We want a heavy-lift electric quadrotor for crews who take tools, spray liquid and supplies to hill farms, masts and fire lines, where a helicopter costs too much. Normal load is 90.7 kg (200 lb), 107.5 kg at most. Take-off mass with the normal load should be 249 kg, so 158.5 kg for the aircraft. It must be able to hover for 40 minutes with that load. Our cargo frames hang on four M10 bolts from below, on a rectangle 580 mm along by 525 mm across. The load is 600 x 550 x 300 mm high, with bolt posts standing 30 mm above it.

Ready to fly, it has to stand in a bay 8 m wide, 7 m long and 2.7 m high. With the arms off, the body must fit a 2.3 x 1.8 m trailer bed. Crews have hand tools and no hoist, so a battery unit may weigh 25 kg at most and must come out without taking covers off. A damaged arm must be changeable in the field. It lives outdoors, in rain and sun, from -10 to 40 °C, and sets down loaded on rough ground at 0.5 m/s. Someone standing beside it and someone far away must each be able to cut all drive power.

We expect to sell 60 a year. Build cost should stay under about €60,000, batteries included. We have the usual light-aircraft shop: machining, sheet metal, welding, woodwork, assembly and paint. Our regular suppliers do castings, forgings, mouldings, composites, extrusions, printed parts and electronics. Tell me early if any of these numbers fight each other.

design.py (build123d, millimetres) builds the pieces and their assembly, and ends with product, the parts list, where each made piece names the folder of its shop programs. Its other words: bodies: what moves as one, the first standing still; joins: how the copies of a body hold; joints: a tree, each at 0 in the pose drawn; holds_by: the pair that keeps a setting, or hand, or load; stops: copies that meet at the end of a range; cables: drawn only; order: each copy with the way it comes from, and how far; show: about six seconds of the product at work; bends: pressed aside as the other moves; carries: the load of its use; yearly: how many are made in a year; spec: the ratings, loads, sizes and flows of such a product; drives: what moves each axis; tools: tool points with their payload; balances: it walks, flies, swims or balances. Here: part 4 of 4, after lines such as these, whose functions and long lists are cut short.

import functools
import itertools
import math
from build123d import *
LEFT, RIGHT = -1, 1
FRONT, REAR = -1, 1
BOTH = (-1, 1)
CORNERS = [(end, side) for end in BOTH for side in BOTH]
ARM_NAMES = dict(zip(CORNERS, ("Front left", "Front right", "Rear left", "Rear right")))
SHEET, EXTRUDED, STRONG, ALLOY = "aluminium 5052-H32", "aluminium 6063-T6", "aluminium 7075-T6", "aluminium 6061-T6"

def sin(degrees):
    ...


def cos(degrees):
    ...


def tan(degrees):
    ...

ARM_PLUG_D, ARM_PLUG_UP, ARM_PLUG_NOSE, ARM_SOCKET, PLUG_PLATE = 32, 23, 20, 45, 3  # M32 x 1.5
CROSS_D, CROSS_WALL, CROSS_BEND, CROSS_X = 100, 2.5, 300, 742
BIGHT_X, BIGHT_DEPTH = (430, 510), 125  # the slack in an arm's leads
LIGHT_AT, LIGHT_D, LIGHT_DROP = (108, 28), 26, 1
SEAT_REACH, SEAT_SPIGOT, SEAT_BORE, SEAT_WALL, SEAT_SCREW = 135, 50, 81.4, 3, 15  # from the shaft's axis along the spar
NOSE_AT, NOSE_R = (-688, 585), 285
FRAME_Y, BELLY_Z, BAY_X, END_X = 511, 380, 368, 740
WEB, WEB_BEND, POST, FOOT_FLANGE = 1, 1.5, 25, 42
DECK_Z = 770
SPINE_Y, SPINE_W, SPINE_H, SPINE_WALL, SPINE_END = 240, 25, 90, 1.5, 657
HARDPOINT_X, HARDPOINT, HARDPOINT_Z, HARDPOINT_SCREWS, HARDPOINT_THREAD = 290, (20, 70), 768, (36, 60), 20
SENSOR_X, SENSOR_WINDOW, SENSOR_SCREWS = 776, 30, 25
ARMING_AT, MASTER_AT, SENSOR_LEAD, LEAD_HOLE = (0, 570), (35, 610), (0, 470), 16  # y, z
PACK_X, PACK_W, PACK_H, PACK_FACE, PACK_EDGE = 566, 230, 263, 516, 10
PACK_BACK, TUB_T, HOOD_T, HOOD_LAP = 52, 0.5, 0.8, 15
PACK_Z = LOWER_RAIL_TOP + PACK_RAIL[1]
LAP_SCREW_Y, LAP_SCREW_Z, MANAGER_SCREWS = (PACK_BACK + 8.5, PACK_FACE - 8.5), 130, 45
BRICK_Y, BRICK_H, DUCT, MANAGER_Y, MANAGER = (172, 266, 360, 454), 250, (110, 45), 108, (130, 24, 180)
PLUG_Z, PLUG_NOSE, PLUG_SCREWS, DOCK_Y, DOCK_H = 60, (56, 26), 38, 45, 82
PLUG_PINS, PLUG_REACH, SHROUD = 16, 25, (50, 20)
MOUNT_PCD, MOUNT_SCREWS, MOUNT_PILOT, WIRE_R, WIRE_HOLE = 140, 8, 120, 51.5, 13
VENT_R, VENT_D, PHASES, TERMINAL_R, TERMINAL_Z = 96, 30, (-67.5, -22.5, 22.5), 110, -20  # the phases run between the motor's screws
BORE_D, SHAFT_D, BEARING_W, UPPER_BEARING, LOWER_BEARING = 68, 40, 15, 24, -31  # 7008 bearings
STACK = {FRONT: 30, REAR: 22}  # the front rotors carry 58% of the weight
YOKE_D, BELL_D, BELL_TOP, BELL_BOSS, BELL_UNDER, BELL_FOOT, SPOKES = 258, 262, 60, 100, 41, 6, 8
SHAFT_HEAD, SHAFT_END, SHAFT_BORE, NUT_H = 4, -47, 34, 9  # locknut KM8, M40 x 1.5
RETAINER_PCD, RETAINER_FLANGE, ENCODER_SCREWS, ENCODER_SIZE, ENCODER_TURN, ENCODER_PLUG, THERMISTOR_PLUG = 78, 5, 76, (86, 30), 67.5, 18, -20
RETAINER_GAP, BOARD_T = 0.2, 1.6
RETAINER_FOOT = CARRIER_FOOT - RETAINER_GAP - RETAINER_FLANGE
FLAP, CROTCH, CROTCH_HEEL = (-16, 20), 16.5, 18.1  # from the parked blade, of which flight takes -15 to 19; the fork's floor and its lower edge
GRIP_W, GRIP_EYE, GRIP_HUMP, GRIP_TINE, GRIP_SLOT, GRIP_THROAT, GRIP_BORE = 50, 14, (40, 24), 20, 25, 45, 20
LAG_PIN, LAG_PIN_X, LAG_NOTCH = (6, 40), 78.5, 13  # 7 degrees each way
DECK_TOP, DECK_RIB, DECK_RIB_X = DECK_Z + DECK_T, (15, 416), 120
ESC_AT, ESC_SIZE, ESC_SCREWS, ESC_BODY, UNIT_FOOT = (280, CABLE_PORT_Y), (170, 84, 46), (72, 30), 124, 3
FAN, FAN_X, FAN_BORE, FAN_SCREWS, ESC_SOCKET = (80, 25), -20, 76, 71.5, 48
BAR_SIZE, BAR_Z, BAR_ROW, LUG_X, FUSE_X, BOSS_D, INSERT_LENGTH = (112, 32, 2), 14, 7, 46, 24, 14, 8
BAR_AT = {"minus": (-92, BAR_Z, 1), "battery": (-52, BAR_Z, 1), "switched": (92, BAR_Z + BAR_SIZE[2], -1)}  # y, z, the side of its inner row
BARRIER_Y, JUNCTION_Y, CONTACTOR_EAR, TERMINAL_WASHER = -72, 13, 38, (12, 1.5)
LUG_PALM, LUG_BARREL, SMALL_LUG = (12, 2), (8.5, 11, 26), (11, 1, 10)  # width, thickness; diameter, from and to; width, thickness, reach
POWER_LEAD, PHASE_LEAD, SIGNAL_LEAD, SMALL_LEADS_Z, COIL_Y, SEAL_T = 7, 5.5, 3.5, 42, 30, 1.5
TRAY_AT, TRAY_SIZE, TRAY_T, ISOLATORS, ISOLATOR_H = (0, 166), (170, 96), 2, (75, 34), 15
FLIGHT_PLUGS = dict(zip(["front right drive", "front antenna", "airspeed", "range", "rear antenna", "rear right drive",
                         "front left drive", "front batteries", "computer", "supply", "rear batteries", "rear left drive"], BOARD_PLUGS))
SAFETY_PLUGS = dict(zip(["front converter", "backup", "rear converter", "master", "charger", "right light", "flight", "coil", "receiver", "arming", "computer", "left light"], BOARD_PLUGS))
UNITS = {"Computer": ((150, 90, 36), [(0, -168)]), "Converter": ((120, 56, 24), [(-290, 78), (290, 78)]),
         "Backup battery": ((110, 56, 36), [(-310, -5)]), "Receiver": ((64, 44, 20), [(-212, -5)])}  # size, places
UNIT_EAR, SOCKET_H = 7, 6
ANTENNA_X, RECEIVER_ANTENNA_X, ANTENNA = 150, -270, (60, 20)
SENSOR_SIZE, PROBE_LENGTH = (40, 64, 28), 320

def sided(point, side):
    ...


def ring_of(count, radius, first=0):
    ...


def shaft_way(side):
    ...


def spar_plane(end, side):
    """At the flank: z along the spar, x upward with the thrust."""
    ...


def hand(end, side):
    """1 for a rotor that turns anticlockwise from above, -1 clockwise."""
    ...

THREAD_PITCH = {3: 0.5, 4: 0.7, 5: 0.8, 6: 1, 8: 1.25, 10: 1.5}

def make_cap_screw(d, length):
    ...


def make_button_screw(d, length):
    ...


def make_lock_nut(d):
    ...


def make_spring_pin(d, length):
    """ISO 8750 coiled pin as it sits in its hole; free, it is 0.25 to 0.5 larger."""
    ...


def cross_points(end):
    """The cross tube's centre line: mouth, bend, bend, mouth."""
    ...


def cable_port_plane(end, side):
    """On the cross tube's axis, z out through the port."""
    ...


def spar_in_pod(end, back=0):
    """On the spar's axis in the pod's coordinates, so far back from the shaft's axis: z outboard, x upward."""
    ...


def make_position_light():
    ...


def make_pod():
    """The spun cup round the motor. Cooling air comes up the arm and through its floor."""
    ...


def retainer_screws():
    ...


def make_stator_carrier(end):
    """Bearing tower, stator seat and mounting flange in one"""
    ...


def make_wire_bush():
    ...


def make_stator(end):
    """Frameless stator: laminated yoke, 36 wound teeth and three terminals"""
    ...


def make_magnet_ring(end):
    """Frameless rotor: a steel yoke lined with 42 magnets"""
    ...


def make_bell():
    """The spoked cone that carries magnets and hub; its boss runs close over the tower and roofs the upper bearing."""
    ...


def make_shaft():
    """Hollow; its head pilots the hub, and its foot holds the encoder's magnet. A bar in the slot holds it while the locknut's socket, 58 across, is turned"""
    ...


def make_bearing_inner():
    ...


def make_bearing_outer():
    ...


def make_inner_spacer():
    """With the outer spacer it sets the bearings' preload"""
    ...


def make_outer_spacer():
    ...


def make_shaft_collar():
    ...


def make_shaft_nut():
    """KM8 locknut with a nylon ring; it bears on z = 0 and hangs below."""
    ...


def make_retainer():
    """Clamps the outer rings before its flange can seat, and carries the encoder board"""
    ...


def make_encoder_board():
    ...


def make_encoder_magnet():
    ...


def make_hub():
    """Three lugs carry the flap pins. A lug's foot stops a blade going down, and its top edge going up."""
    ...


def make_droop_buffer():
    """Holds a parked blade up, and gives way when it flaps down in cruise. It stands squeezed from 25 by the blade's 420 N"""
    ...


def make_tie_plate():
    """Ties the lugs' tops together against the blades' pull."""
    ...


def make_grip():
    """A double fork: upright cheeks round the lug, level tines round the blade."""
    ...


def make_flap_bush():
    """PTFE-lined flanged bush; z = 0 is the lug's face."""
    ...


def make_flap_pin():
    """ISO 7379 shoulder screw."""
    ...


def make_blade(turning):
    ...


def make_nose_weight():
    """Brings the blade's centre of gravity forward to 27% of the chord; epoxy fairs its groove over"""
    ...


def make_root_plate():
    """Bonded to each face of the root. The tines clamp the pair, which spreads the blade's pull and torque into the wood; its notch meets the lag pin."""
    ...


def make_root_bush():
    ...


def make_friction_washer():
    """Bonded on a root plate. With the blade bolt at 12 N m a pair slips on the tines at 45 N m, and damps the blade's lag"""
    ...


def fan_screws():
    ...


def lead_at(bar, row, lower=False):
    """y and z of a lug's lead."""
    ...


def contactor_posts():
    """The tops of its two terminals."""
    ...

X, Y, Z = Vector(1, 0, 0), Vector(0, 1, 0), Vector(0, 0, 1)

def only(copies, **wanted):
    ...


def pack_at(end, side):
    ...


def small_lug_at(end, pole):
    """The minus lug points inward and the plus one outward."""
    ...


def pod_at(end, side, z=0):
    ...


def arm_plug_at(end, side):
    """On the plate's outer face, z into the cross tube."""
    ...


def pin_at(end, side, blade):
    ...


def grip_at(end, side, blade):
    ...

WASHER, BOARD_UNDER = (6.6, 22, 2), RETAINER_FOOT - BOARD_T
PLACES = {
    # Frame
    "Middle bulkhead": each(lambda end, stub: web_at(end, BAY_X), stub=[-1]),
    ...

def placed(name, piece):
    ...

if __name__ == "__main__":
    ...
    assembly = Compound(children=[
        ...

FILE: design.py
        *placed("Root nut", make_lock_nut(8)),  # Root nut
        *placed("Seat screw", make_cap_screw(6, 10)),  # Seat screw
        *placed("Position light", make_position_light()),  # Position light
        *placed("Pod", make_pod()),  # Pod
        *placed("Long carrier", make_stator_carrier(FRONT)),  # Long carrier
        *placed("Stator carrier", make_stator_carrier(REAR)),  # Stator carrier
        *placed("Wire bush", make_wire_bush()),  # Wire bush
        *placed("Long stator", make_stator(FRONT)),  # Long stator
        *placed("Stator", make_stator(REAR)),  # Stator
        *placed("Motor screw", make_cap_screw(6, 16)),  # Motor screw
        *placed("Bearing outer", make_bearing_outer()),  # Bearing outer
        *placed("Outer spacer", make_outer_spacer()),  # Outer spacer
        *placed("Retainer", make_retainer()),  # Retainer
        *placed("Retainer screw", make_cap_screw(4, 12)),  # Retainer screw
        *placed("Encoder board", make_encoder_board()),  # Encoder board
        *placed("Encoder screw", make_cap_screw(3, 6)),  # Encoder screw
        *placed("Bearing inner", make_bearing_inner()),  # Bearing inner
        *placed("Inner spacer", make_inner_spacer()),  # Inner spacer
        *placed("Shaft collar", make_shaft_collar()),  # Shaft collar
        *placed("Shaft", make_shaft()),  # Shaft
        *placed("Shaft nut", make_shaft_nut()),  # Shaft nut
        *placed("Encoder magnet", make_encoder_magnet()),  # Encoder magnet
        *placed("Bell", make_bell()),  # Bell
        *placed("Long magnet ring", make_magnet_ring(FRONT)),  # Long magnet ring
        *placed("Magnet ring", make_magnet_ring(REAR)),  # Magnet ring
        *placed("Hub", make_hub()),  # Hub
        *placed("Hub screw", make_cap_screw(8, 20)),  # Hub screw
        *placed("Tie plate", make_tie_plate()),  # Tie plate
        *placed("Tie screw", make_cap_screw(5, 12)),  # Tie screw
        *placed("Flap bush", make_flap_bush()),  # Flap bush
        *placed("Droop buffer", make_droop_buffer()),  # Droop buffer
        *placed("Grip", make_grip()),  # Grip
        *placed("Flap pin", make_flap_pin()),  # Flap pin
        *placed("Flap nut", make_lock_nut(8)),  # Flap nut
        *placed("Blade CCW", make_blade(1)),  # Blade CCW
        *placed("Blade CW", make_blade(-1)),  # Blade CW
        *placed("Nose weight", make_nose_weight()),  # Nose weight
        *placed("Root plate", make_root_plate()),  # Root plate
        *placed("Root bush", make_root_bush()),  # Root bush
        *placed("Friction washer", make_friction_washer()),  # Friction washer
        *placed("Lag pin", make_spring_pin(*LAG_PIN)),  # Lag pin
        *placed("Blade bolt", make_button_screw(8, 55)),  # Blade bolt
        *placed("Blade nut", make_lock_nut(8)),  # Blade nut
    ])


# ---------------------------------------------------------------- the product

YELLOW, BLACK, GREY, SLATE, BARE, ANODISED = "#f2b90f paint", "#26282c paint", "#4a4d55 paint", "#55575c paint", "aluminium", "#26282c anodised aluminium"
MADE = [
    (SHEET, GREY, ["Middle bulkhead", "Front bulkhead", "Rear bulkhead", "Dock", "Left skin", "Right skin", "Floor panel", "Hatch"]),
    (SHEET, SLATE, ["Battery tub", "Battery hood"]),
    (SHEET, BLACK, ["Pod"]),
    (SHEET, BARE, ["Deck", "Tray"]),
    (EXTRUDED, GREY, ["Lower rail", "Top rail", "Battery rail", "Middle post", "Front post", "Rear post"]),
    (EXTRUDED, BARE, ["Leg beam", "Deck rib"]),
    (ALLOY, BARE, ["Guide bush", "Long carrier", "Stator carrier", "Retainer", "Outer spacer", "Inner spacer", "Shaft collar"]),
    (ALLOY, BLACK, ["Front cross tube", "Rear cross tube", "Leg"]),
    (ALLOY, ANODISED, ["Leg socket", "Tube insert", "Root ring", "Bell", "Tie plate", "Root plate"]),
    (STRONG, BARE, ["Front saddle", "Rear saddle", "Saddle cap", "Root sleeve"]),
    (STRONG, ANODISED, ["Spine", "Hardpoint", "Front spar", "Rear spar", "Shaft", "Hub", "Grip", "Guide pin"]),
    ("aluminium A356", BARE, ["Front motor seat", "Rear motor seat"]),
    ("stainless steel 303", "stainless steel", ["Root bush"]),
    ("phenolic laminate", "#3b2a20 plastic", ["Friction washer"]),
    ("copper", "copper", ["Busbar"]),
    ("ASA", YELLOW, ["Cowl", "Nose", "Tail"]),
    ("ASA", "#26282c plastic", ["Front fairing", "Rear fairing", "Front root rib", "Rear root rib", "Plug plate", "Nose rib", "Tail rib"]),
    ("PA12", BLACK, [f"{name} {half}" for name in ARM_NAMES.values() for half in ("cuff", "bowl")]),
    ("PA12", "grey plastic", ["Power box", "Power lid", "Board cover"]),
    ("rubber EPDM", "black rubber", ["Power seal", "Lead seal"]),
    ("spruce", BLACK, ["Blade CCW", "Blade CW"]),
    ("FR4", "green plastic", ["Flight board", "Safety board", "Encoder board"]),
]
# Every screw that has no lock nut is set with threadlocker, or with a varnish that the plastic bears.
STANDARD = {
    "ISO4762 M3x6": ["Board screw", "Encoder screw"], "ISO4762 M4x12": ["Retainer screw"], "ISO4762 M5x12": ["Tie screw"], "ISO4762 M5x20": ["Tail screw"],
    "ISO4762 M6x10": ["Seat screw"], "ISO4762 M6x12": ["Post bolt", "Hardpoint screw", "Socket screw", "Bulkhead screw", "Cowl screw", "Skin screw"],
    "ISO4762 M6x16": ["Latch screw", "Motor screw"], "ISO4762 M6x50": ["Leg bolt"],
    "ISO4762 M8x20": ["Hub screw"], "ISO4762 M8x40": ["Saddle bolt", "Clamp screw"], "ISO4762 M8x110": ["Root bolt"],
    "ISO7380 M4x6": ["Hatch screw", "Deck screw", "Isolator screw", "Tray screw", "Sensor screw", "Lap screw", "Lip screw", "Insert screw"], "ISO7380 M4x8": ["Manager screw", "Plug screw", "Dock screw", "Unit screw", "Lid screw", "Bar screw", "Cover screw"],
    "ISO7380 M4x10": ["Contactor screw"], "ISO4762 M4x30": ["Fan screw"], "DIN6799 8": ["Guide clip"], "ISO7380 M8x55": ["Blade bolt"], "TAPPING 3.5x13": ["Nose screw"],
    "ISO7040 M6": ["Post nut"], "ISO7040 M8": ["Saddle nut", "Root nut", "Flap nut", "Blade nut"], "ISO4035 M10x1": ["Probe nut"],
    "CLINCH M4": ["Flange nut", "Deck nut", "Tray nut"], "CLINCH M6": ["Rail nut", "Top rail nut", "Beam nut", "Bar nut"], "STANDOFF M3x8": ["Tray standoff", "Deck standoff"],
    "INSERT M4x8": ["Lid insert", "Bar insert"], "INSERT M6x8": ["Terminal insert"],
}
IN_VIEW = ["Cowl screw", "Skin screw", "Latch screw", "Root bolt", "Root nut", "Hub screw", "Tie screw", "Flap nut", "Blade bolt", "Blade nut", "Seat screw", "Leg bolt", "Socket screw", "Hatch screw"]


def thread(d, start, end, male=False, pitch=None):
    return {"male": male, "d": d, "pitch": pitch or THREAD_PITCH[d], "from": list(start), "to": list(end)}


def bought(name, material, finish, grams, threads=()):
    return {"bought": name, "material": material, "finish": finish, "grams": grams, **({"threads": list(threads)} if threads else {})}


PLUG_THREADS = [thread(4, (way * PLUG_SCREWS, 0, 0), (way * PLUG_SCREWS, 0, -10)) for way in BOTH]
SENSOR_THREADS = [thread(4, (0, side * SENSOR_SCREWS, 0), (0, side * SENSOR_SCREWS, 8)) for side in BOTH]
TORQUE = {FRONT: (98, 200), REAR: (72, 150)}  # N m, continuous and peak
MOTOR_KIT = {end: f"frameless outer-rotor motor {YOKE_D} x {STACK[end]}, 36N42P, N42SH magnets, 350 V, {rated} N m continuous, {peak} N m peak, with winding thermistor" for end, (rated, peak) in TORQUE.items()}
BEARING = "sealed angular-contact ball bearing 7008, 40 x 68 x 15"
BOUGHT = {
    "Long stator": bought(MOTOR_KIT[FRONT], "copper", "copper", 2300),
    "Long magnet ring": bought(MOTOR_KIT[FRONT], "steel", "steel", 1235),
    "Stator": bought(MOTOR_KIT[REAR], "copper", "copper", 1790),
    "Magnet ring": bought(MOTOR_KIT[REAR], "steel", "steel", 925),
    "Bearing outer": bought(BEARING, "steel", "steel", 105),
    "Bearing inner": bought(BEARING, "steel", "steel", 85),
    "Shaft nut": bought("self-locking bearing nut KM8, M40 x 1.5", "steel", "blackened steel", 80, [thread(SHAFT_D, (0, 0, 0), (0, 0, -NUT_H), pitch=1.5)]),
    "Flap bush": bought("PTFE-lined flanged plain bush 10 x 12 x 17", "bronze", "bronze", 5),
    "Flap pin": bought("shoulder screw ISO 7379, 10 x 50, M8", "steel", "blackened steel", 45, [thread(8, (0, 0, -GRIP_W), (0, 0, -GRIP_W - 13), male=True)]),
    "Droop buffer": bought("polyurethane spring 10 x 25, 95 Shore A", "TPU", "black rubber", 2),
    "Nose weight": bought("tungsten heavy-alloy rod 4.8 x 800", "tungsten", "steel", 260),
    "Shear pin": bought("round-head grooved pin ISO 8746, 10 x 20", "steel", "zinc steel", 17),
    "Lag pin": bought("coiled spring pin ISO 8750, 6 x 40", "stainless steel", "stainless steel", 5.3),
    "Encoder magnet": bought("diametrically magnetised disc magnet 10 x 3, NdFeB N48H", "neodymium", "steel", 1.8),
    "Cowl washer": bought("large washer ISO 7094 M6, aluminium", "aluminium", BLACK, 2),
    "Skin washer": bought("large washer ISO 7094 M6, aluminium", "aluminium", BLACK, 2),
    "Grommet": bought("open rubber grommet for a 25 mm hole", "rubber EPDM", "black rubber", 3),
    "Lead grommet": bought("open rubber grommet for a 16 mm hole", "rubber EPDM", "black rubber", 1.5),
    "Breather": bought("snap-in membrane breather for a 12 mm hole", "TPE", "black plastic", 2),
    "Pack breather": bought("snap-in pressure-relief vent with membrane for a 12 mm hole", "TPE", "black plastic", 2),
    "Wire bush": bought("silicone cable bush for a 13 mm hole", "silicone", "black rubber", 0.6),
    "Nutplate": bought("adhesive-bonded nutplate M4", "stainless steel", "stainless steel", 1.5, [thread(4, (0, 0, 0), (0, 0, 4.5))]),
    "Cell brick": bought("lithium-ion block 24s3p of 21700 cells, 86 V 15 Ah, with thermistors", "steel", "#2f6fb0 plastic", 5150),
    "Battery manager": bought("battery management unit 96s 400 V 80 A, with protection switch, fuse, insulation monitor and CAN", "ABS", "black plastic", 380,
                              [thread(4, (way * MANAGER_SCREWS, 0, 0), (way * MANAGER_SCREWS, 0, 10)) for way in BOTH]),
    "Battery plug": bought("touch-proof blind-mate battery plug 500 V 100 A with case earth, interlock and signal pins", "PBT-GF30", "orange plastic", 80, PLUG_THREADS),
    "Battery socket": bought("touch-proof blind-mate battery socket 500 V 100 A, floating 1.5 mm each way, with case earth, interlock and signal pins", "PBT-GF30", "orange plastic", 90, PLUG_THREADS),
    "Speed controller": bought("sealed air-cooled motor controller 400 V, 60 A continuous, 120 A peak, CAN, encoder and thermistor inputs, 24 V fan output", "aluminium", "#1c1d20 paint", 650,
                               [thread(4, (*spot, ESC_SIZE[2]), (*spot, ESC_SIZE[2] - 8)) for spot in fan_screws()]),
    "Fan": bought("fan 80 x 80 x 25, 24 V 8 W, 130 m3/h, IP68", "PBT-GF30", "black plastic", 110),
    "Computer": bought("perception computer with 5G modem, 24 V 25 W", "aluminium", "aluminium", 420),
    "Converter": bought("isolated DC-DC converter 400 V to 24 V 150 W, with remote off pin", "aluminium", "aluminium", 190),
    "Backup battery": bought("lithium-ion backup pack 21.6 V 2.5 Ah with 24 V charger input, protection, thermistor and CAN gauge", "ABS", "#2f6fb0 plastic", 300),
    "Receiver": bought("flight termination receiver 24 V 1 W, with relay contact, for two senders", "aluminium", "red paint", 50),
    "Contactor": bought("sealed contactor 450 V 250 A with precharge, coil 24 V 4 W", "PBT-GF30", "black plastic", 350, [thread(6, (x, y, z), (x, y, z - 10)) for x, y, z in contactor_posts()]),
    "Fuse": bought("bolted fuse 500 V DC 200 A", "ceramic", "white plastic", 70),
    "Converter fuse": bought("bolted fuse 500 V DC 5 A", "ceramic", "white plastic", 20),
    "Terminal screw": bought("socket screw M6 x 12 with captive conical washer", "steel", "zinc steel", 6, [thread(6, (0, 0, 0), (0, 0, TERMINAL_WASHER[1] - 12), male=True)]),
    "Lug": bought("tinned copper cable lug 16 mm2, M6", "copper", "zinc steel", 6),
    "Small lug": bought("angled ring terminal 1.5 mm2, M6", "copper", "zinc steel", 1),
    "Isolator": bought("rubber mount 15 x 15, M4 both ends", "rubber NR", "black rubber", 6, [thread(4, (0, 0, 0), (0, 0, 6)), thread(4, (0, 0, ISOLATOR_H), (0, 0, ISOLATOR_H - 6))]),
    "Satellite antenna": bought("GNSS receiver and compass in an adhesive puck, 5 V 0.5 W", "ABS", "white plastic", 45),
    "Cellular antenna": bought("adhesive 5G puck antenna", "ABS", "black plastic", 35),
    "Receiver antenna": bought("adhesive 900 MHz puck antenna", "ABS", "black plastic", 35),
    "Camera": bought("downward camera 5 V 2 W", "aluminium", "black plastic", 60, SENSOR_THREADS),
    "Rangefinder": bought("laser rangefinder 5 V 1 W, CAN", "aluminium", "black plastic", 50, SENSOR_THREADS),
    "Airspeed probe": bought("pitot-static probe with pressure sensor 5 V, CAN, M10 x 1", "aluminium", "#1c1d20 paint", 35, [thread(10, (0, 0, 0), (0, 0, 10), male=True, pitch=1)]),
    "Arming plug": bought("arming plug switch in a 22 mm panel socket, 24 V 5 A", "PA6", "red plastic", 30, [thread(22, (0, 0, 0), (0, 0, -20), male=True, pitch=1.5)]),
    "Arming nut": bought("panel nut M22 x 1.5", "PA6", "black plastic", 2, [thread(22, (0, 0, 0), (0, 0, 4), pitch=1.5)]),
    "Master switch": bought("sealed two-pole changeover rotary switch, 22 mm, 24 V 5 A", "PA6", "black plastic", 35, [thread(22, (0, 0, 0), (0, 0, -20), male=True, pitch=1.5)]),
    "Switch nut": bought("panel nut M22 x 1.5", "PA6", "black plastic", 2, [thread(22, (0, 0, 0), (0, 0, 4), pitch=1.5)]),
    "Position light": bought("LED position light with smoked lens, 24 V 2 W", "PC", "#3a3c42 plastic", 20),
    "Arm plug": bought("hybrid panel plug 630 V 70 A, three phases, earth and ten signal pins, M32 x 1.5", "aluminium", "aluminium", 55, [thread(ARM_PLUG_D, (0, 0, 0), (0, 0, ARM_PLUG_NOSE), male=True, pitch=1.5)]),
    "Arm plug nut": bought("panel nut M32 x 1.5", "PA6", "black plastic", 4, [thread(ARM_PLUG_D, (0, 0, 0), (0, 0, 4), pitch=1.5)]),
    "Arm socket": bought("hybrid cable socket 630 V 70 A, three phases, earth and ten signal pins, M32 x 1.5", "aluminium", "aluminium", 65, [thread(ARM_PLUG_D, (0, 0, 0), (0, 0, -10), pitch=1.5)]),
}
PLANNED_THREADS = {
    "Shaft": [thread(SHAFT_D, (0, 0, SHAFT_END), (0, 0, LOWER_BEARING - 1), male=True, pitch=1.5)],
    "Hardpoint": [thread(10, (0, 0, 0), (0, 0, HARDPOINT_THREAD))],
}
KINDS = {"Bulkhead": ["Middle bulkhead", "Front bulkhead", "Rear bulkhead"], "Skin": ["Left skin", "Right skin"], "Blade": ["Blade CCW", "Blade CW"], "End post": ["Front post", "Rear post"],
         "Stator carrier": ["Long carrier", "Stator carrier"], "Stator": ["Long stator", "Stator"], "Magnet ring": ["Long magnet ring", "Magnet ring"],
         **{half.capitalize(): [f"{name} {half}" for name in ARM_NAMES.values()] for half in ("cuff", "bowl")},
         **{name.capitalize(): [f"Front {name}", f"Rear {name}"] for name in ("saddle", "cross tube", "spar", "fairing", "motor seat", "root rib")}}


def copies(kind, **wanted):
    """Name, tag and location of the copies of a kind that fit the tag."""
    return [(f"{name}-{k}", tag, place) for name in KINDS.get(kind, [kind]) for k, (tag, place) in enumerate(PLACES[name], 1) if only([(tag, place)], **wanted)]


def named(*kinds, **wanted):
    return [name for kind in kinds for name, _, _ in copies(kind, **wanted)]


def joined(how, *pairs):
    return [[name, other, how] for first, second in pairs for name, tag, _ in copies(first) for other in named(second, **tag)]


def xyz(vector, digits=3):
    return [round(v, digits) + 0.0 for v in Vector(vector)]


def point(place, *local):
    return (place * Pos(*local)).position


def way_of(place, local):
    return point(place, *local) - place.position


def put(kind, way=Z, travel=30, then=None, **wanted):
    """A step for each way that the copies come from; way is given in the piece's own coordinates, a further move in the aircraft's."""
    steps = {}
    for name, _, place in copies(kind, **wanted):
        steps.setdefault(tuple(xyz(way_of(place, way), 6)), []).append(name)
    return [{"put": names, **({"path": [xyz(Vector(direction) * travel), xyz(then)]} if then else {"from": list(direction), "travel": travel})} for direction, names in steps.items()]


def first(kind, **wanted):
    return [{"put": named(kind, **wanted)}]


def unit(name, steps):
    return [{"group": name, "steps": steps}]


def fit(name, way, travel):
    return [{"put": ["@" + name], "from": xyz(way, 6), "travel": travel}]


def corner(end, side):
    return ARM_NAMES[end, side].lower()


def backbone_order():
    """The saddles are pinned to their tubes while they can still slide on them; then the spines go on their tongues."""
    order = []
    for end in BOTH:
        here = {"end": end}
        order += unit(f"cross beam {end:+d}", first("Cross tube", **here) + put("Saddle", -X, 70, **here) + put("Shear pin", **here) + put("Saddle cap", X, 80, **here) + put("Clamp screw", Z, 45, **here))
    for side in BOTH:
        order += unit(f"spine {side:+d}", first("Spine", side=side) + put("Hardpoint", Y, side=side) + put("Hardpoint screw", Z, 45, side=side))
    steps = [{"put": ["@cross beam -1"]}] + fit("spine -1", X, 90) + fit("spine +1", X, 90) + fit("cross beam +1", X, 90) + put("Saddle bolt", Z, 45) + put("Saddle nut")
    return order + unit("backbone", steps) + fit("backbone", Z, 300)


def beam_order(end, stub):
    here, name = {"end": end, "stub": stub}, f"leg beam {end:+d} {stub:+d}"
    return unit(name, first("Leg beam", **here) + put("Beam nut", **here)) + fit(name, X * -end, 30)


def frame_order():
    return (first("Middle bulkhead", end=FRONT) + put("Lower rail", -Z) + put("Middle bulkhead", Y, 450, end=REAR) + put("Front bulkhead", Y, 450) + put("Rear bulkhead", Y, 450)
            + put("Battery rail", Z, 400) + put("Dock", Z, 350) + put("Top rail", -Z, 50) + put("Middle post", Y, 30) + put("End post", X, 30)
            + put("Rail nut", Z, 20) + put("Top rail nut", Z, 20) + put("Flange nut", Z, 10) + put("Tube insert") + put("Insert screw") + put("Guide pin", Z, 140) + put("Guide clip", -X, 20)
            + [step for end, stub in CORNERS for step in beam_order(end, stub)] + backbone_order() + put("Post bolt", Z, 45) + put("Post nut") + put("Bulkhead screw") + put("Grommet") + put("Lead grommet")
            + put("Leg socket", X, 50) + put("Socket screw", Z, 60, Z * -120) + put("Leg", -Y, 200) + put("Leg bolt", Z, 55)
            + put("Left skin", -Y, 250) + put("Right skin", Y, 250) + put("Skin washer") + put("Skin screw")
            + [step for side in BOTH for step in put("Lip screw", Z, 60, (0, side * -500, -400), side=side)] + put("Floor panel", -Z)
            + put("Camera", Z, 10, X * -100) + put("Rangefinder", Z, 10, X * 100) + put("Sensor screw") + put("Battery socket", -Z, 14) + put("Dock screw", Z, 12)
            + put("Airspeed probe", -Z, 720, Z * -600) + put("Probe nut", Z, 330) + put("Arming plug") + put("Arming nut") + put("Master switch", Z, 40) + put("Switch nut", Z, 40))


def deck_order():
    order = (unit("power box", first("Power box") + put("Terminal insert", Z, 60) + put("Bar insert", Z, 60) + put("Lid insert") + put("Power seal", -Z, end=FRONT) + put("Power seal", end=REAR))
             + unit("tray", first("Tray") + put("Tray standoff", -Z) + put("Tray nut")))
    for bar in BAR_AT:
        order += unit(bar + " bar", first("Busbar", bar=bar) + put("Bar nut", bar=bar))
    steps = (first("Deck") + put("Deck rib", Y) + put("Deck nut") + put("Deck standoff", -Z) + put("Isolator") + put("Isolator screw") + fit("tray", Z, 30) + put("Tray screw")
             + put("Flight board") + put("Safety board") + put("Board screw") + put("Board cover", Z, 40) + put("Lead seal") + put("Cover screw", Z, 40) + fit("power box", Z, 70)
             + [step for name in ["Speed controller", *UNITS] for step in put(name, Z, 70)] + put("Unit screw", Z, 70) + put("Fan") + put("Fan screw", Z, 35)
             + put("Contactor", Z, 70) + put("Contactor screw", Z, 70) + [step for bar in BAR_AT for step in fit(bar + " bar", Z, 70)] + put("Bar screw", Z, 70) + put("Fuse", Z, 70) + put("Converter fuse", Z, 70)
             + put("Lug", -Z, 70, lower=True) + put("Lug", Z, 70, lower=False) + put("Small lug", Z, 70) + put("Terminal screw", Z, 70) + put("Power lid") + put("Lid screw"))
    return order + unit("deck", steps) + fit("deck", Z, 130) + put("Deck screw") + put("Satellite antenna") + put("Cellular antenna") + put("Receiver antenna")


def nose_order():
    return unit("nose", first("Nose") + put("Nose rib", X, 260)) + fit("nose", -X, 360) + [step for side in BOTH for step in put("Nose screw", Z, 60, Y * (200 * side), side=side)]


def cover_order():
    return (unit("tail", first("Tail") + put("Tail rib", -Y, 120)) + fit("tail", X, 320) + put("Tail screw")
            + unit("cowl", first("Cowl") + put("Breather")) + fit("cowl", Z, 250) + put("Cowl washer") + put("Cowl screw") + put("Hatch", -Z) + put("Hatch screw"))


def battery_order(end, side):
    here, name = {"end": end, "side": side}, corner(end, side) + " battery"
    hood = first("Battery hood", **here) + put("Guide bush", Z, 45, **here) + put("Pack breather", **here) + put("Battery plug", -Z, 30, **here) + put("Plug screw", **here)
    steps = (first("Battery tub", **here) + put("Nutplate", **here) + put("Cell brick", Z, 270, **here) + put("Battery manager", Z, 270, **here) + put("Manager screw", **here)
             + fit(name + " hood", Z, 300) + put("Lap screw", **here))
    return unit(name + " hood", hood) + unit(name, steps) + fit(name, Y * side, 520) + put("Latch screw", **here)


def motor_order(end, side):
    here, name, up = {"end": end, "side": side}, corner(end, side), shaft_way(side)
    bearing = lambda z: [{"put": named("Bearing outer", "Bearing inner", z=z, **here), "from": xyz(-up, 6), "travel": 90}]
    bell = first("Bell", **here) + put("Magnet ring", -Z, **here) + put("Shaft", Z, 120, **here) + put("Shaft collar", -Z, 100, **here)
    steps = (first("Stator carrier", **here) + put("Wire bush", Z, 100, **here) + put("Stator", Z, 80, **here) + bearing(UPPER_BEARING) + put("Outer spacer", -Z, 80, **here) + put("Inner spacer", -Z, 80, **here) + bearing(LOWER_BEARING)
             + fit(name + " bell", up, 110) + put("Shaft nut", -Z, **here) + put("Retainer", -Z, **here) + put("Retainer screw", **here) + put("Encoder magnet", -Z, **here)
             + put("Encoder board", -Z, **here) + put("Encoder screw", **here))
    return unit(name + " bell", bell) + unit(name + " motor", steps)


def arm_order(end, side):
    here, name, out, up = {"end": end, "side": side}, corner(end, side), spar_plane(end, side).z_dir, shaft_way(side)
    elbow = first("Cuff", **here) + put("Bowl", X, **here) + [{"put": named("Motor seat", **here), "path": [xyz(out * 40), xyz(out * 300 + up * 100)]}] + put("Position light", Z, 60, **here)
    steps = (first("Spar", **here) + fit(name + " elbow", out, 160) + put("Seat screw", Z, 50, **here) + put("Fairing", -Z, 2200, **here) + [{"put": named("Root rib", **here), "from": xyz(-out, 6), "travel": 320}]
             + put("Root ring", -Z, 140, **here) + put("Root sleeve", Z, 100, **here) + put("Pod", **here) + fit(name + " motor", up, 120) + put("Motor screw", Z, 120, **here)
             + fit(name + " plug", -out, 40) + put("Arm socket", **here))
    plug = first("Plug plate", **here) + put("Arm plug", -Z, **here) + put("Arm plug nut", **here)
    return (motor_order(end, side) + unit(name + " elbow", elbow) + unit(name + " plug", plug) + unit(name + " arm", steps) + fit(name + " arm", out, 200)
            + put("Root bolt", Z, 115, **here) + put("Root nut", Z, 15, **here))


def rotor_order(end, side):
    here, name = {"end": end, "side": side}, corner(end, side)
    head = first("Hub", **here) + put("Flap bush", Z, 20, **here) + put("Droop buffer", Z, 20, **here) + put("Grip", X, 60, **here) + put("Flap pin", Z, 70, **here) + put("Flap nut", Z, 15, **here)
    order = unit(name + " head", head) + fit(name + " head", shaft_way(side), 20) + put("Hub screw", Z, 50, **here) + put("Tie plate", **here) + put("Tie screw", **here) + put("Lag pin", Z, 50, **here)
    for blade in range(3):
        one, title = {**here, "blade": blade}, f"{name} blade {blade + 1}"
        steps = first("Blade", **one) + put("Root bush", **one) + put("Root plate", **one) + put("Friction washer", **one) + put("Nose weight", X, 20, **one)
        order += unit(title, steps) + fit(title, way_of(grip_at(end, side, blade), X), 60) + put("Blade bolt", Z, 60, **one) + put("Blade nut", Z, 20, **one)
    return order


def laid(d, finish, corners):
    """A cable from corner to corner, with bends of four diameters' radius where there is room."""
    corners = [Vector(*c) for c in corners]
    runs = [b - a for a, b in zip(corners, corners[1:])]
    through = [(corners[0], runs[0])]
    for k, (before, after) in enumerate(zip(runs, runs[1:])):
        room = min(before.length * (0.96 if k == 0 else 0.49), after.length * (0.96 if k == len(runs) - 2 else 0.49))
        reach = min(max(4 * d * tan(before.get_angle(after) / 2), 2 * d), room)
        through += [(corners[k + 1] - before.normalized() * reach, before), (corners[k + 1] + after.normalized() * reach, after)]
    through.append((corners[-1], runs[-1]))
    return {"d": d, "finish": finish, "through": [["frame", xyz(at, 2), xyz(way.normalized())] for at, way in through]}


POWER, SIGNAL, EARTH, LOOM_Z, PLUG_HEIGHT = "orange rubber", "black rubber", "green rubber", 872, 8


def battery_cables(end, side):
    """Inside a module: blocks in series to the manager, their sense chain, and loops to the plug that let the hood lift clear."""
    duct, top = TUB_T + BRICK_H - DUCT[1] + 8, TUB_T + MANAGER[2]
    to_manager = lambda x: [(x, MANAGER_Y, duct), (x, MANAGER_Y, top)]
    loop = lambda start, x: [(start, MANAGER_Y, top), (start, MANAGER_Y, PACK_H - 15), (x, PACK_BACK + 10, PACK_H - 15), (x, PACK_BACK + 10, PLUG_Z + PLUG_NOSE[1] / 2 + 5)]
    heavy = [[(-30, a + 33, duct), (-30, b - 33, duct)] for a, b in zip(BRICK_Y, BRICK_Y[1:])] + [[(-30, BRICK_Y[0] - 33, duct), *to_manager(-30)]]
    heavy += [[(-22, BRICK_Y[-1] + 25, duct), (8, BRICK_Y[-1] + 25, duct), *to_manager(8)]] + [loop(way * 50, way * PLUG_PINS) for way in BOTH]
    light = [[(30, a + 8, duct), (30, b - 8, duct)] for a, b in zip(BRICK_Y, BRICK_Y[1:])] + [[(30, BRICK_Y[0] - 8, duct), *to_manager(30)], loop(-10, 0)]
    return [laid(d, finish, [point(pack_at(end, side), *c) for c in run]) for d, finish, runs in ((POWER_LEAD, POWER, heavy), (SIGNAL_LEAD, SIGNAL, light)) for run in runs]


def dock_outlet(end, side, x):
    return Vector(end * (PACK_X + x), side * (DOCK_Y - WEB - 9), PACK_Z + PLUG_Z + PLUG_NOSE[1] / 2 + 5)


def power_cables(end):
    """From both sockets of a dock to the bars, from the bars to two speed controllers, and to a converter. They lie under the low-voltage loom."""
    def at_bar(out, *lug):
        y, z = lead_at(*lug)
        return [(end * out, y, DECK_TOP + z), (end * (LUG_X + LUG_BARREL[2]), y, DECK_TOP + z)]

    runs, face = [], ESC_AT[0] - ESC_BODY / 2
    for side, (x, bar) in itertools.product(BOTH, ((-PLUG_PINS, "minus"), (PLUG_PINS, "battery"))):
        start, tail = dock_outlet(end, side, x), at_bar(112, bar, side)
        lane, high = tail[0][1], DECK_TOP + 60 + x / 2
        runs.append([start, (start.X, start.Y, high), (end * 400, lane, high), (end * 200, lane, high), *tail])
    for side, lug in ((LEFT, ("minus", -1, True)), (RIGHT, ("switched", -1))):
        tail, y = at_bar(125, *lug), side * (ESC_AT[1] - 12)
        runs.append([(end * face, y, tail[0][2]), (end * 185, y, tail[0][2]), *tail])
    for side, lug, x in ((LEFT, ("switched", 1), 150), (RIGHT, ("minus", 1, True), 162)):
        tail, y = at_bar(x, *lug), side * (ESC_AT[1] + 12)
        runs.append([(end * face, y, tail[0][2]), (end * x, y, tail[0][2]), *tail])
    cables = [laid(POWER_LEAD, POWER, run) for run in runs]
    for pole in BOTH:
        lug, socket, level = point(small_lug_at(end, pole), SMALL_LUG[2], 0, 9), unit_socket("Converter", end == REAR, -end * (18 - 6 * pole)), DECK_TOP + SMALL_LEADS_Z
        out, over = end * (104 + 3 * pole), level + 36 + 2 * pole
        cables.append(laid(SIGNAL_LEAD, POWER, [lug, (lug.X, lug.Y, level), (out, lug.Y, level), (out, lug.Y, over), (end * 150, socket.Y, over), (socket.X, socket.Y, over), socket]))
    return cables


def bight(end, side, beside, z):
    """The corners of a lead's slack, which lies level above a battery; beside is its place across the bundle."""
    y, (near, far) = side * ESC_AT[1] + beside, BIGHT_X
    return [Vector(end * x, y - side * inward, z) for x, inward in ((near + side * beside, 0), (near + side * beside, BIGHT_DEPTH), (far - side * beside, BIGHT_DEPTH), (far - side * beside, 0))]


def arm_cables(end, side):
    """Three phases, an earth wire, the encoder's lead and a light's: from the speed controller through the cross tube to the arm's socket, and from its plug through the spar."""
    port, spar, pod, plug = cable_port_plane(end, side), spar_plane(end, side), pod_at(end, side), arm_plug_at(end, side)
    knee, seat = sided(tuple(cross_points(end)[1]), -side), spar_in_pod(end, SEAT_REACH - 20)
    tangent = CROSS_BEND * tan(spar.z_dir.get_angle(Y * side) / 2)

    def inboard(u, v):
        beside = spar.y_dir * u + spar.x_dir * v
        mouth = port.origin + port.x_dir * u + port.y_dir * v
        start, socket = Vector(end * (ESC_AT[0] + ESC_BODY / 2), side * ESC_AT[1] + 3 * u, DECK_TOP + 16 - end * v), point(plug, 0, 0, ARM_PLUG_NOSE + ARM_SOCKET) + beside
        return [start, *bight(end, side, 3 * u, start.Z), mouth + port.z_dir * 120, mouth, knee - Y * (side * tangent) + Vector(beside.X, 0, beside.Z), socket - spar.z_dir * 25, socket]

    def outboard(u, v, *spots):
        start = point(plug, 0, 0, -24) + spar.y_dir * u + spar.x_dir * v
        return [start, start + spar.z_dir * 200] + [point(pod, *spot) for spot in spots]

    radial = lambda angle, r, z: (r * cos(angle), r * sin(angle), z)
    cores, leads = ring_of(6, 6), []
    for angle, core in zip(PHASES, cores[::2]):
        motor = [radial(angle, *spot) for spot in ((22, -76), (WIRE_R, -60), (WIRE_R, TERMINAL_Z), (TERMINAL_R, TERMINAL_Z))]
        leads.append((PHASE_LEAD, POWER, inboard(*core), outboard(*core, seat.from_local_coords((8, (PHASES[1] - angle) / 3, 0)), *motor)))
    encoder, stud = [radial(ENCODER_TURN, ENCODER_PLUG, z) for z in (-84, BOARD_UNDER - 5)], retainer_screws()[1]
    leads.append((SIGNAL_LEAD, SIGNAL, inboard(*cores[1]), outboard(*cores[1], seat.from_local_coords((20, 0, 0)), *encoder)))
    leads.append((SIGNAL_LEAD, EARTH, inboard(*cores[3]), outboard(*cores[3], seat.from_local_coords((20, -12, 0)), (stud[0], stud[1] - 10, -72), (*stud, RETAINER_FOOT - 4))))
    if end == FRONT:
        x, y = LIGHT_AT[0], -side * LIGHT_AT[1]
        source, lane = board_plug(SAFETY_PLUGS, corner(end, side).split()[1] + " light"), side * (ESC_AT[1] - 40)
        slack = bight(end, side, 0, DECK_TOP + 30)[1:]
        drop = [(slack[0].X, lane, z) for z in (LOOM_Z + 10, slack[0].Z)]
        leads.append((SIGNAL_LEAD, SIGNAL, [source, (source.X, source.Y, LOOM_Z + 10), (200, lane, LOOM_Z + 10), *drop, *slack] + inboard(*cores[5])[-5:],
                      outboard(*cores[5], seat.from_local_coords((-10, 0, 0)), (0, y / 3, -112), (x - 45, y, -70), (x - LIGHT_D / 2, y, -56))))
    beside, sensor = PHASES[0] - 4.2, radial(ENCODER_TURN, THERMISTOR_PLUG, BOARD_UNDER - 5)
    thermistor = [radial(beside, TERMINAL_R, TERMINAL_Z), radial(beside, WIRE_R, TERMINAL_Z), radial(beside, WIRE_R, -57), radial(beside, 40, -66), (*sensor[:2], -66), sensor]
    return [laid(d, finish, run) for d, finish, *runs in leads for run in runs] + [laid(2, SIGNAL, [point(pod, *spot) for spot in thermistor])]


def board_plug(plugs, name):
    place = PLACES["Flight board" if plugs is FLIGHT_PLUGS else "Safety board"][0][1]
    return point(place, *plugs[name], BOARD_T + PLUG_HEIGHT)


def unit_socket(name, k=0, x=0):
    return point(PLACES[name][k][1], x, 0, UNITS[name][0][2] + SOCKET_H)

def loom_cables():
    """The low-voltage loom: each lead rises from its plug, runs under the cowl and drops to the other."""
    flight, safety = functools.partial(board_plug, FLIGHT_PLUGS), functools.partial(board_plug, SAFETY_PLUGS)
    raised = lambda at, z: Vector(at[0], at[1], z)
    from_puck = lambda x, side, target: [Vector(x - math.copysign(out, x), side * SPINE_Y, DECK_Z + SPINE_H + 6) for out in (ANTENNA[0] / 2, 80)] + [raised(tuple(target), DECK_Z + SPINE_H + 6), target]
    backup = functools.partial(unit_socket, "Backup battery", 0)
    links = [([backup(20)], safety("backup")), ([backup(7)], safety("charger")), ([unit_socket("Receiver", x=8)], safety("receiver")), ([flight("supply")], safety("flight")),
             ([unit_socket("Computer", x=30)], safety("computer")), ([unit_socket("Computer", x=10)], flight("computer")),
             ([Vector(x, COIL_Y, DECK_TOP + SMALL_LEADS_Z) for x in (30, 125)], safety("coil")),
             ([Vector(END_X - back, *ARMING_AT) for back in (20, 90)], safety("arming")), ([Vector(END_X - back, *MASTER_AT) for back in (34, 70)], safety("master")),
             ([Vector(-END_X + WEB + 28, 0, NOSE_AT[1]), Vector(90 - END_X, 0, NOSE_AT[1])], flight("airspeed")),
             ([dock_outlet(FRONT, RIGHT, 0)], backup(-20)), ([backup(-7)], flight("front batteries")), ([dock_outlet(REAR, RIGHT, 0)], flight("rear batteries"))]
    yield laid(SIGNAL_LEAD, SIGNAL, from_puck(RECEIVER_ANTENNA_X, LEFT, unit_socket("Receiver", x=-8)))
    for k, (end, word) in enumerate(((FRONT, "front"), (REAR, "rear"))):
        links.append(([unit_socket("Converter", k, end * 15)], safety(word + " converter")))
        for side in BOTH:
            socket = Vector(end * ESC_AT[0] + ESC_SOCKET, side * ESC_AT[1], DECK_TOP + ESC_SIZE[2] + SOCKET_H)
            links.append(([socket + Y * (side * -10)], flight(corner(end, side) + " drive")))
            fan = socket + Vector(FAN_X + FAN[0] / 2 - ESC_SOCKET, side * 10, 14)
            yield laid(2, SIGNAL, [fan, Vector(socket.X, fan.Y, fan.Z), Vector(socket.X, fan.Y, socket.Z)])
        docks = [dock_outlet(end, side, -7) for side in BOTH]
        yield laid(SIGNAL_LEAD, SIGNAL, [docks[0], *[at + Z * 30 for at in docks], docks[1]])
        way_in = [Vector(end * SENSOR_X, -SENSOR_SIZE[1] / 2, 400), Vector(end * SENSOR_X, -55, 400), Vector(end * SENSOR_X, -55, 440), Vector(end * SENSOR_X, *SENSOR_LEAD),
                  Vector(end * (END_X - 38), *SENSOR_LEAD), Vector(end * (END_X - 38), -30, 520), Vector(end * 640, -15, 610)]
        links.append((way_in, unit_socket("Computer", x=-30) if end == FRONT else flight("range")))
        for side, target in ((RIGHT, flight(word + " antenna")), (LEFT, unit_socket("Computer", x=end * 10 - 10))):
            yield laid(SIGNAL_LEAD, SIGNAL, from_puck(end * ANTENNA_X, side, target))
    for k, (start, finish) in enumerate(links):
        level, last = LOOM_Z - 4 * (k % 4), start[-1]
        turn = [Vector(finish.X, last.Y, level)] if min(abs(finish.X - last.X), abs(finish.Y - last.Y)) > 35 else []
        yield laid(SIGNAL_LEAD, SIGNAL, [*start, raised(tuple(last), level), *turn, raised(tuple(finish), level), finish])


ROTORS = {corner(end, side) + " rotor": {"end": end, "side": side} for end, side in CORNERS}
FLAPS = {f"{corner(end, side)} flap {blade + 1}": {"end": end, "side": side, "blade": blade} for end, side in CORNERS for blade in range(3)}
TURNING = ["Hub", "Bell", "Magnet ring", "Shaft", "Shaft nut", "Shaft collar", "Inner spacer", "Bearing inner", "Encoder magnet", "Hub screw", "Tie plate", "Tie screw", "Flap bush", "Droop buffer"]
FLAPPING = ["Grip", "Flap pin", "Flap nut", "Blade", "Nose weight", "Root plate", "Root bush", "Friction washer", "Lag pin", "Blade bolt", "Blade nut"]
PAYLOAD, MOST_PAYLOAD, FULL_THRUST = 90.7, 107.5, 1270  # kg, kg; N a rotor at 1000 rpm

product = {
    "name": "Heavy-lift quadrotor cargo drone",
    "yearly": 60,
    "pieces": {
        **{name: {"folder": name.lower().replace(" ", "_"), "material": material, "finish": finish, **({"threads": PLANNED_THREADS[name]} if name in PLANNED_THREADS else {})}
           for material, finish, names in MADE for name in names},
        **{name: {"bought": size, **({"finish": "blackened steel"} if name in IN_VIEW else {})} for size, names in STANDARD.items() for name in names},
        **BOUGHT},
    "bodies": {"frame": named("Bulkhead"), **{name: named(*TURNING, **tag) for name, tag in ROTORS.items()}, **{name.replace("flap", "blade"): named(*FLAPPING, **tag) for name, tag in FLAPS.items()}},
    "joins": (
        joined("weld", ("Bulkhead", "Lower rail"), ("Middle bulkhead", "Top rail"), ("Rear bulkhead", "Top rail"), ("Battery rail", "Lower rail"), ("Dock", "Battery rail"), ("Middle post", "Middle bulkhead"),
               ("End post", "Bulkhead"))
        # The inserts in the power box are set hot, and the wrapped flap bushes come oversize: both stand as pressed, at their nominal size
        + joined("press", ("Rail nut", "Lower rail"), ("Top rail nut", "Top rail"), ("Beam nut", "Leg beam"), ("Shear pin", "Saddle"), ("Flange nut", "Middle bulkhead"), ("Deck nut", "Deck"), ("Deck standoff", "Deck"),
                 ("Tray standoff", "Tray"), ("Tray nut", "Tray"), ("Bar nut", "Busbar"), ("Terminal insert", "Power box"), ("Bar insert", "Power box"), ("Lid insert", "Power box"),
                 ("Flap bush", "Hub"), ("Lag pin", "Grip"), ("Wire bush", "Stator carrier"), ("Bearing inner", "Shaft"), ("Bearing outer", "Stator carrier"))
        + joined("glue", ("Tube insert", "Battery rail"), ("Leg beam", "Bulkhead"), ("Deck rib", "Deck"), ("Saddle", "Spine"), ("Cross tube", "Saddle"), ("Leg socket", "Bulkhead"),
                 ("Floor panel", "Bulkhead"), ("Nose rib", "Nose"), ("Tail rib", "Tail"), ("Guide bush", "Battery hood"), ("Nutplate", "Battery tub"), ("Cell brick", "Battery tub"),
                 ("Satellite antenna", "Spine"), ("Cellular antenna", "Spine"), ("Receiver antenna", "Spine"), ("Power seal", "Power box"), ("Lead seal", "Board cover"),
                 ("Root ring", "Spar"), ("Root sleeve", "Root ring"), ("Plug plate", "Root ring"), ("Motor seat", "Spar"), ("Cuff", "Spar"), ("Bowl", "Cuff"), ("Fairing", "Cuff"),
                 ("Root rib", "Fairing"), ("Position light", "Bowl"), ("Stator", "Stator carrier"), ("Magnet ring", "Bell"), ("Encoder magnet", "Shaft"),
                 ("Droop buffer", "Hub"), ("Nose weight", "Blade"), ("Root plate", "Blade"), ("Root bush", "Blade"), ("Friction washer", "Root plate"))
        + joined("clamp", ("Saddle cap", "Cross tube")) + joined("snap", ("Grommet", "Cross tube"), ("Lead grommet", "Bulkhead"), ("Breather", "Cowl"), ("Pack breather", "Battery hood"))),
    "joints": [{"name": name, "type": "hinge", "on": "frame", "moves": name, "at": xyz(pod_at(**tag).position), "axis": xyz(shaft_way(tag["side"]) * hand(**tag), 6)} for name, tag in ROTORS.items()]
    + [{"name": name, "type": "hinge", "on": corner(tag["end"], tag["side"]) + " rotor", "moves": name.replace("flap", "blade"), "at": xyz(pin_at(**tag).position), "axis": xyz(way_of(pin_at(**tag), -Y), 6),
        "range": list(FLAP), "holds_by": named("Droop buffer", "Grip", **tag)} for name, tag in FLAPS.items()],
    "stops": [{"joint": name, "at": angle, "between": named("Grip", "Hub", **tag)} for name, tag in FLAPS.items() for angle in FLAP],
    "bends": [named("Droop buffer", "Grip", **tag) for tag in FLAPS.values()],
    # Hovering at 273 kg, which is this airframe with its payload, a front rotor gives 780 N for 86 N m at 800 rpm, a rear one 560 N for 61 N m.
    "drives": [{"joint": name, "by": named("Stator", "Magnet ring", **tag), "rated": TORQUE[tag["end"]][0], "peak": TORQUE[tag["end"]][1], "speed": 6000} for name, tag in ROTORS.items()],
    "tools": [{"on": name, "at": xyz(place.position), "payload_kg": PAYLOAD / 4} for name, _, place in copies("Hardpoint")],
    "carries": [{"on": named("Hardpoint"), "newtons": round(MOST_PAYLOAD * 9.81)}],
    "balances": True,
    # 346 V, orange: four modules in parallel, each 96s3p behind its manager, 19 A in a laden hover and 50 A at peak, on 16 mm2 leads to the battery and minus bars.
    #   Battery bar, 200 A fuse, contactor, switched bar; from there 16 mm2 leads to the four speed controllers (60 A at peak).
    #   Each controller feeds its motor by three 10 mm2 phases, and reads encoder board (5 V) and winding thermistor by a shielded lead, all through the arm's plug. It also feeds its own fan (24 V).
    # 24 V, 6 A: two converters, each behind a 5 A fuse on the battery bar, and a backup battery meet through diodes on the safety board.
    #   Each branch has its own fuse: flight board 1 A slow-blow, with a capacitor that holds it up while another clears; computer 2 A; receiver and each light 0.5 A;
    #   the contactor's coil 1 A, through the arming plug and the receiver's contact, either of which cuts the drives.
    #   The front converter charges the backup battery through 1 A. The master switch parts that battery and turns both converters off.
    # 5 V, 1 A, from the flight board: satellite receivers, rangefinder and airspeed probe. Its CAN buses reach controllers, battery managers and the backup battery's gauge.
    #   The computer feeds the camera and carries both cellular antennas; the receiver has its own.
    # The 346 V circuit floats, watched by the insulation monitors. A green wire earths each motor to its controller's case and the deck; a module's case is earthed through plug and dock.
    # An arm unplugs at its root, where 200 mm of lead draw out through the grommet from a bight behind its controller. Small plugs and ties are left off the cables
    "cables": [cable for end, side in CORNERS for cable in battery_cables(end, side) + arm_cables(end, side)] + power_cables(FRONT) + power_cables(REAR) + list(loom_cables()),
    "order": (frame_order() + deck_order() + nose_order() + [step for part in (arm_order, rotor_order) for end, side in CORNERS for step in part(end, side)]
              + cover_order() + [step for end, side in CORNERS for step in battery_order(end, side)]),
    "show": [{"move": {name: 180 for name in ROTORS}, "seconds": 1.2},
             {"move": {**{name: 900 for name in ROTORS}, **{name: 6 for name in FLAPS}}, "seconds": 1.6, "steady": True},
             {"move": {name: 1980 for name in ROTORS}, "seconds": 1.8, "steady": True},
             {"move": {**{name: 2520 for name in ROTORS}, **{name: 0 for name in FLAPS}}, "seconds": 1.6}],
    "spec": {"grams": 158500,  # 249 kg at take-off less the payload
             "volts": 346, "watts": 26000, "mates": [[name, "M10"] for name in named("Hardpoint")],
             "loads": [{"on": name, "newtons": FULL_THRUST, "way": xyz(shaft_way(tag["side"]))} for name, tag, _ in copies("Hub")]},
}
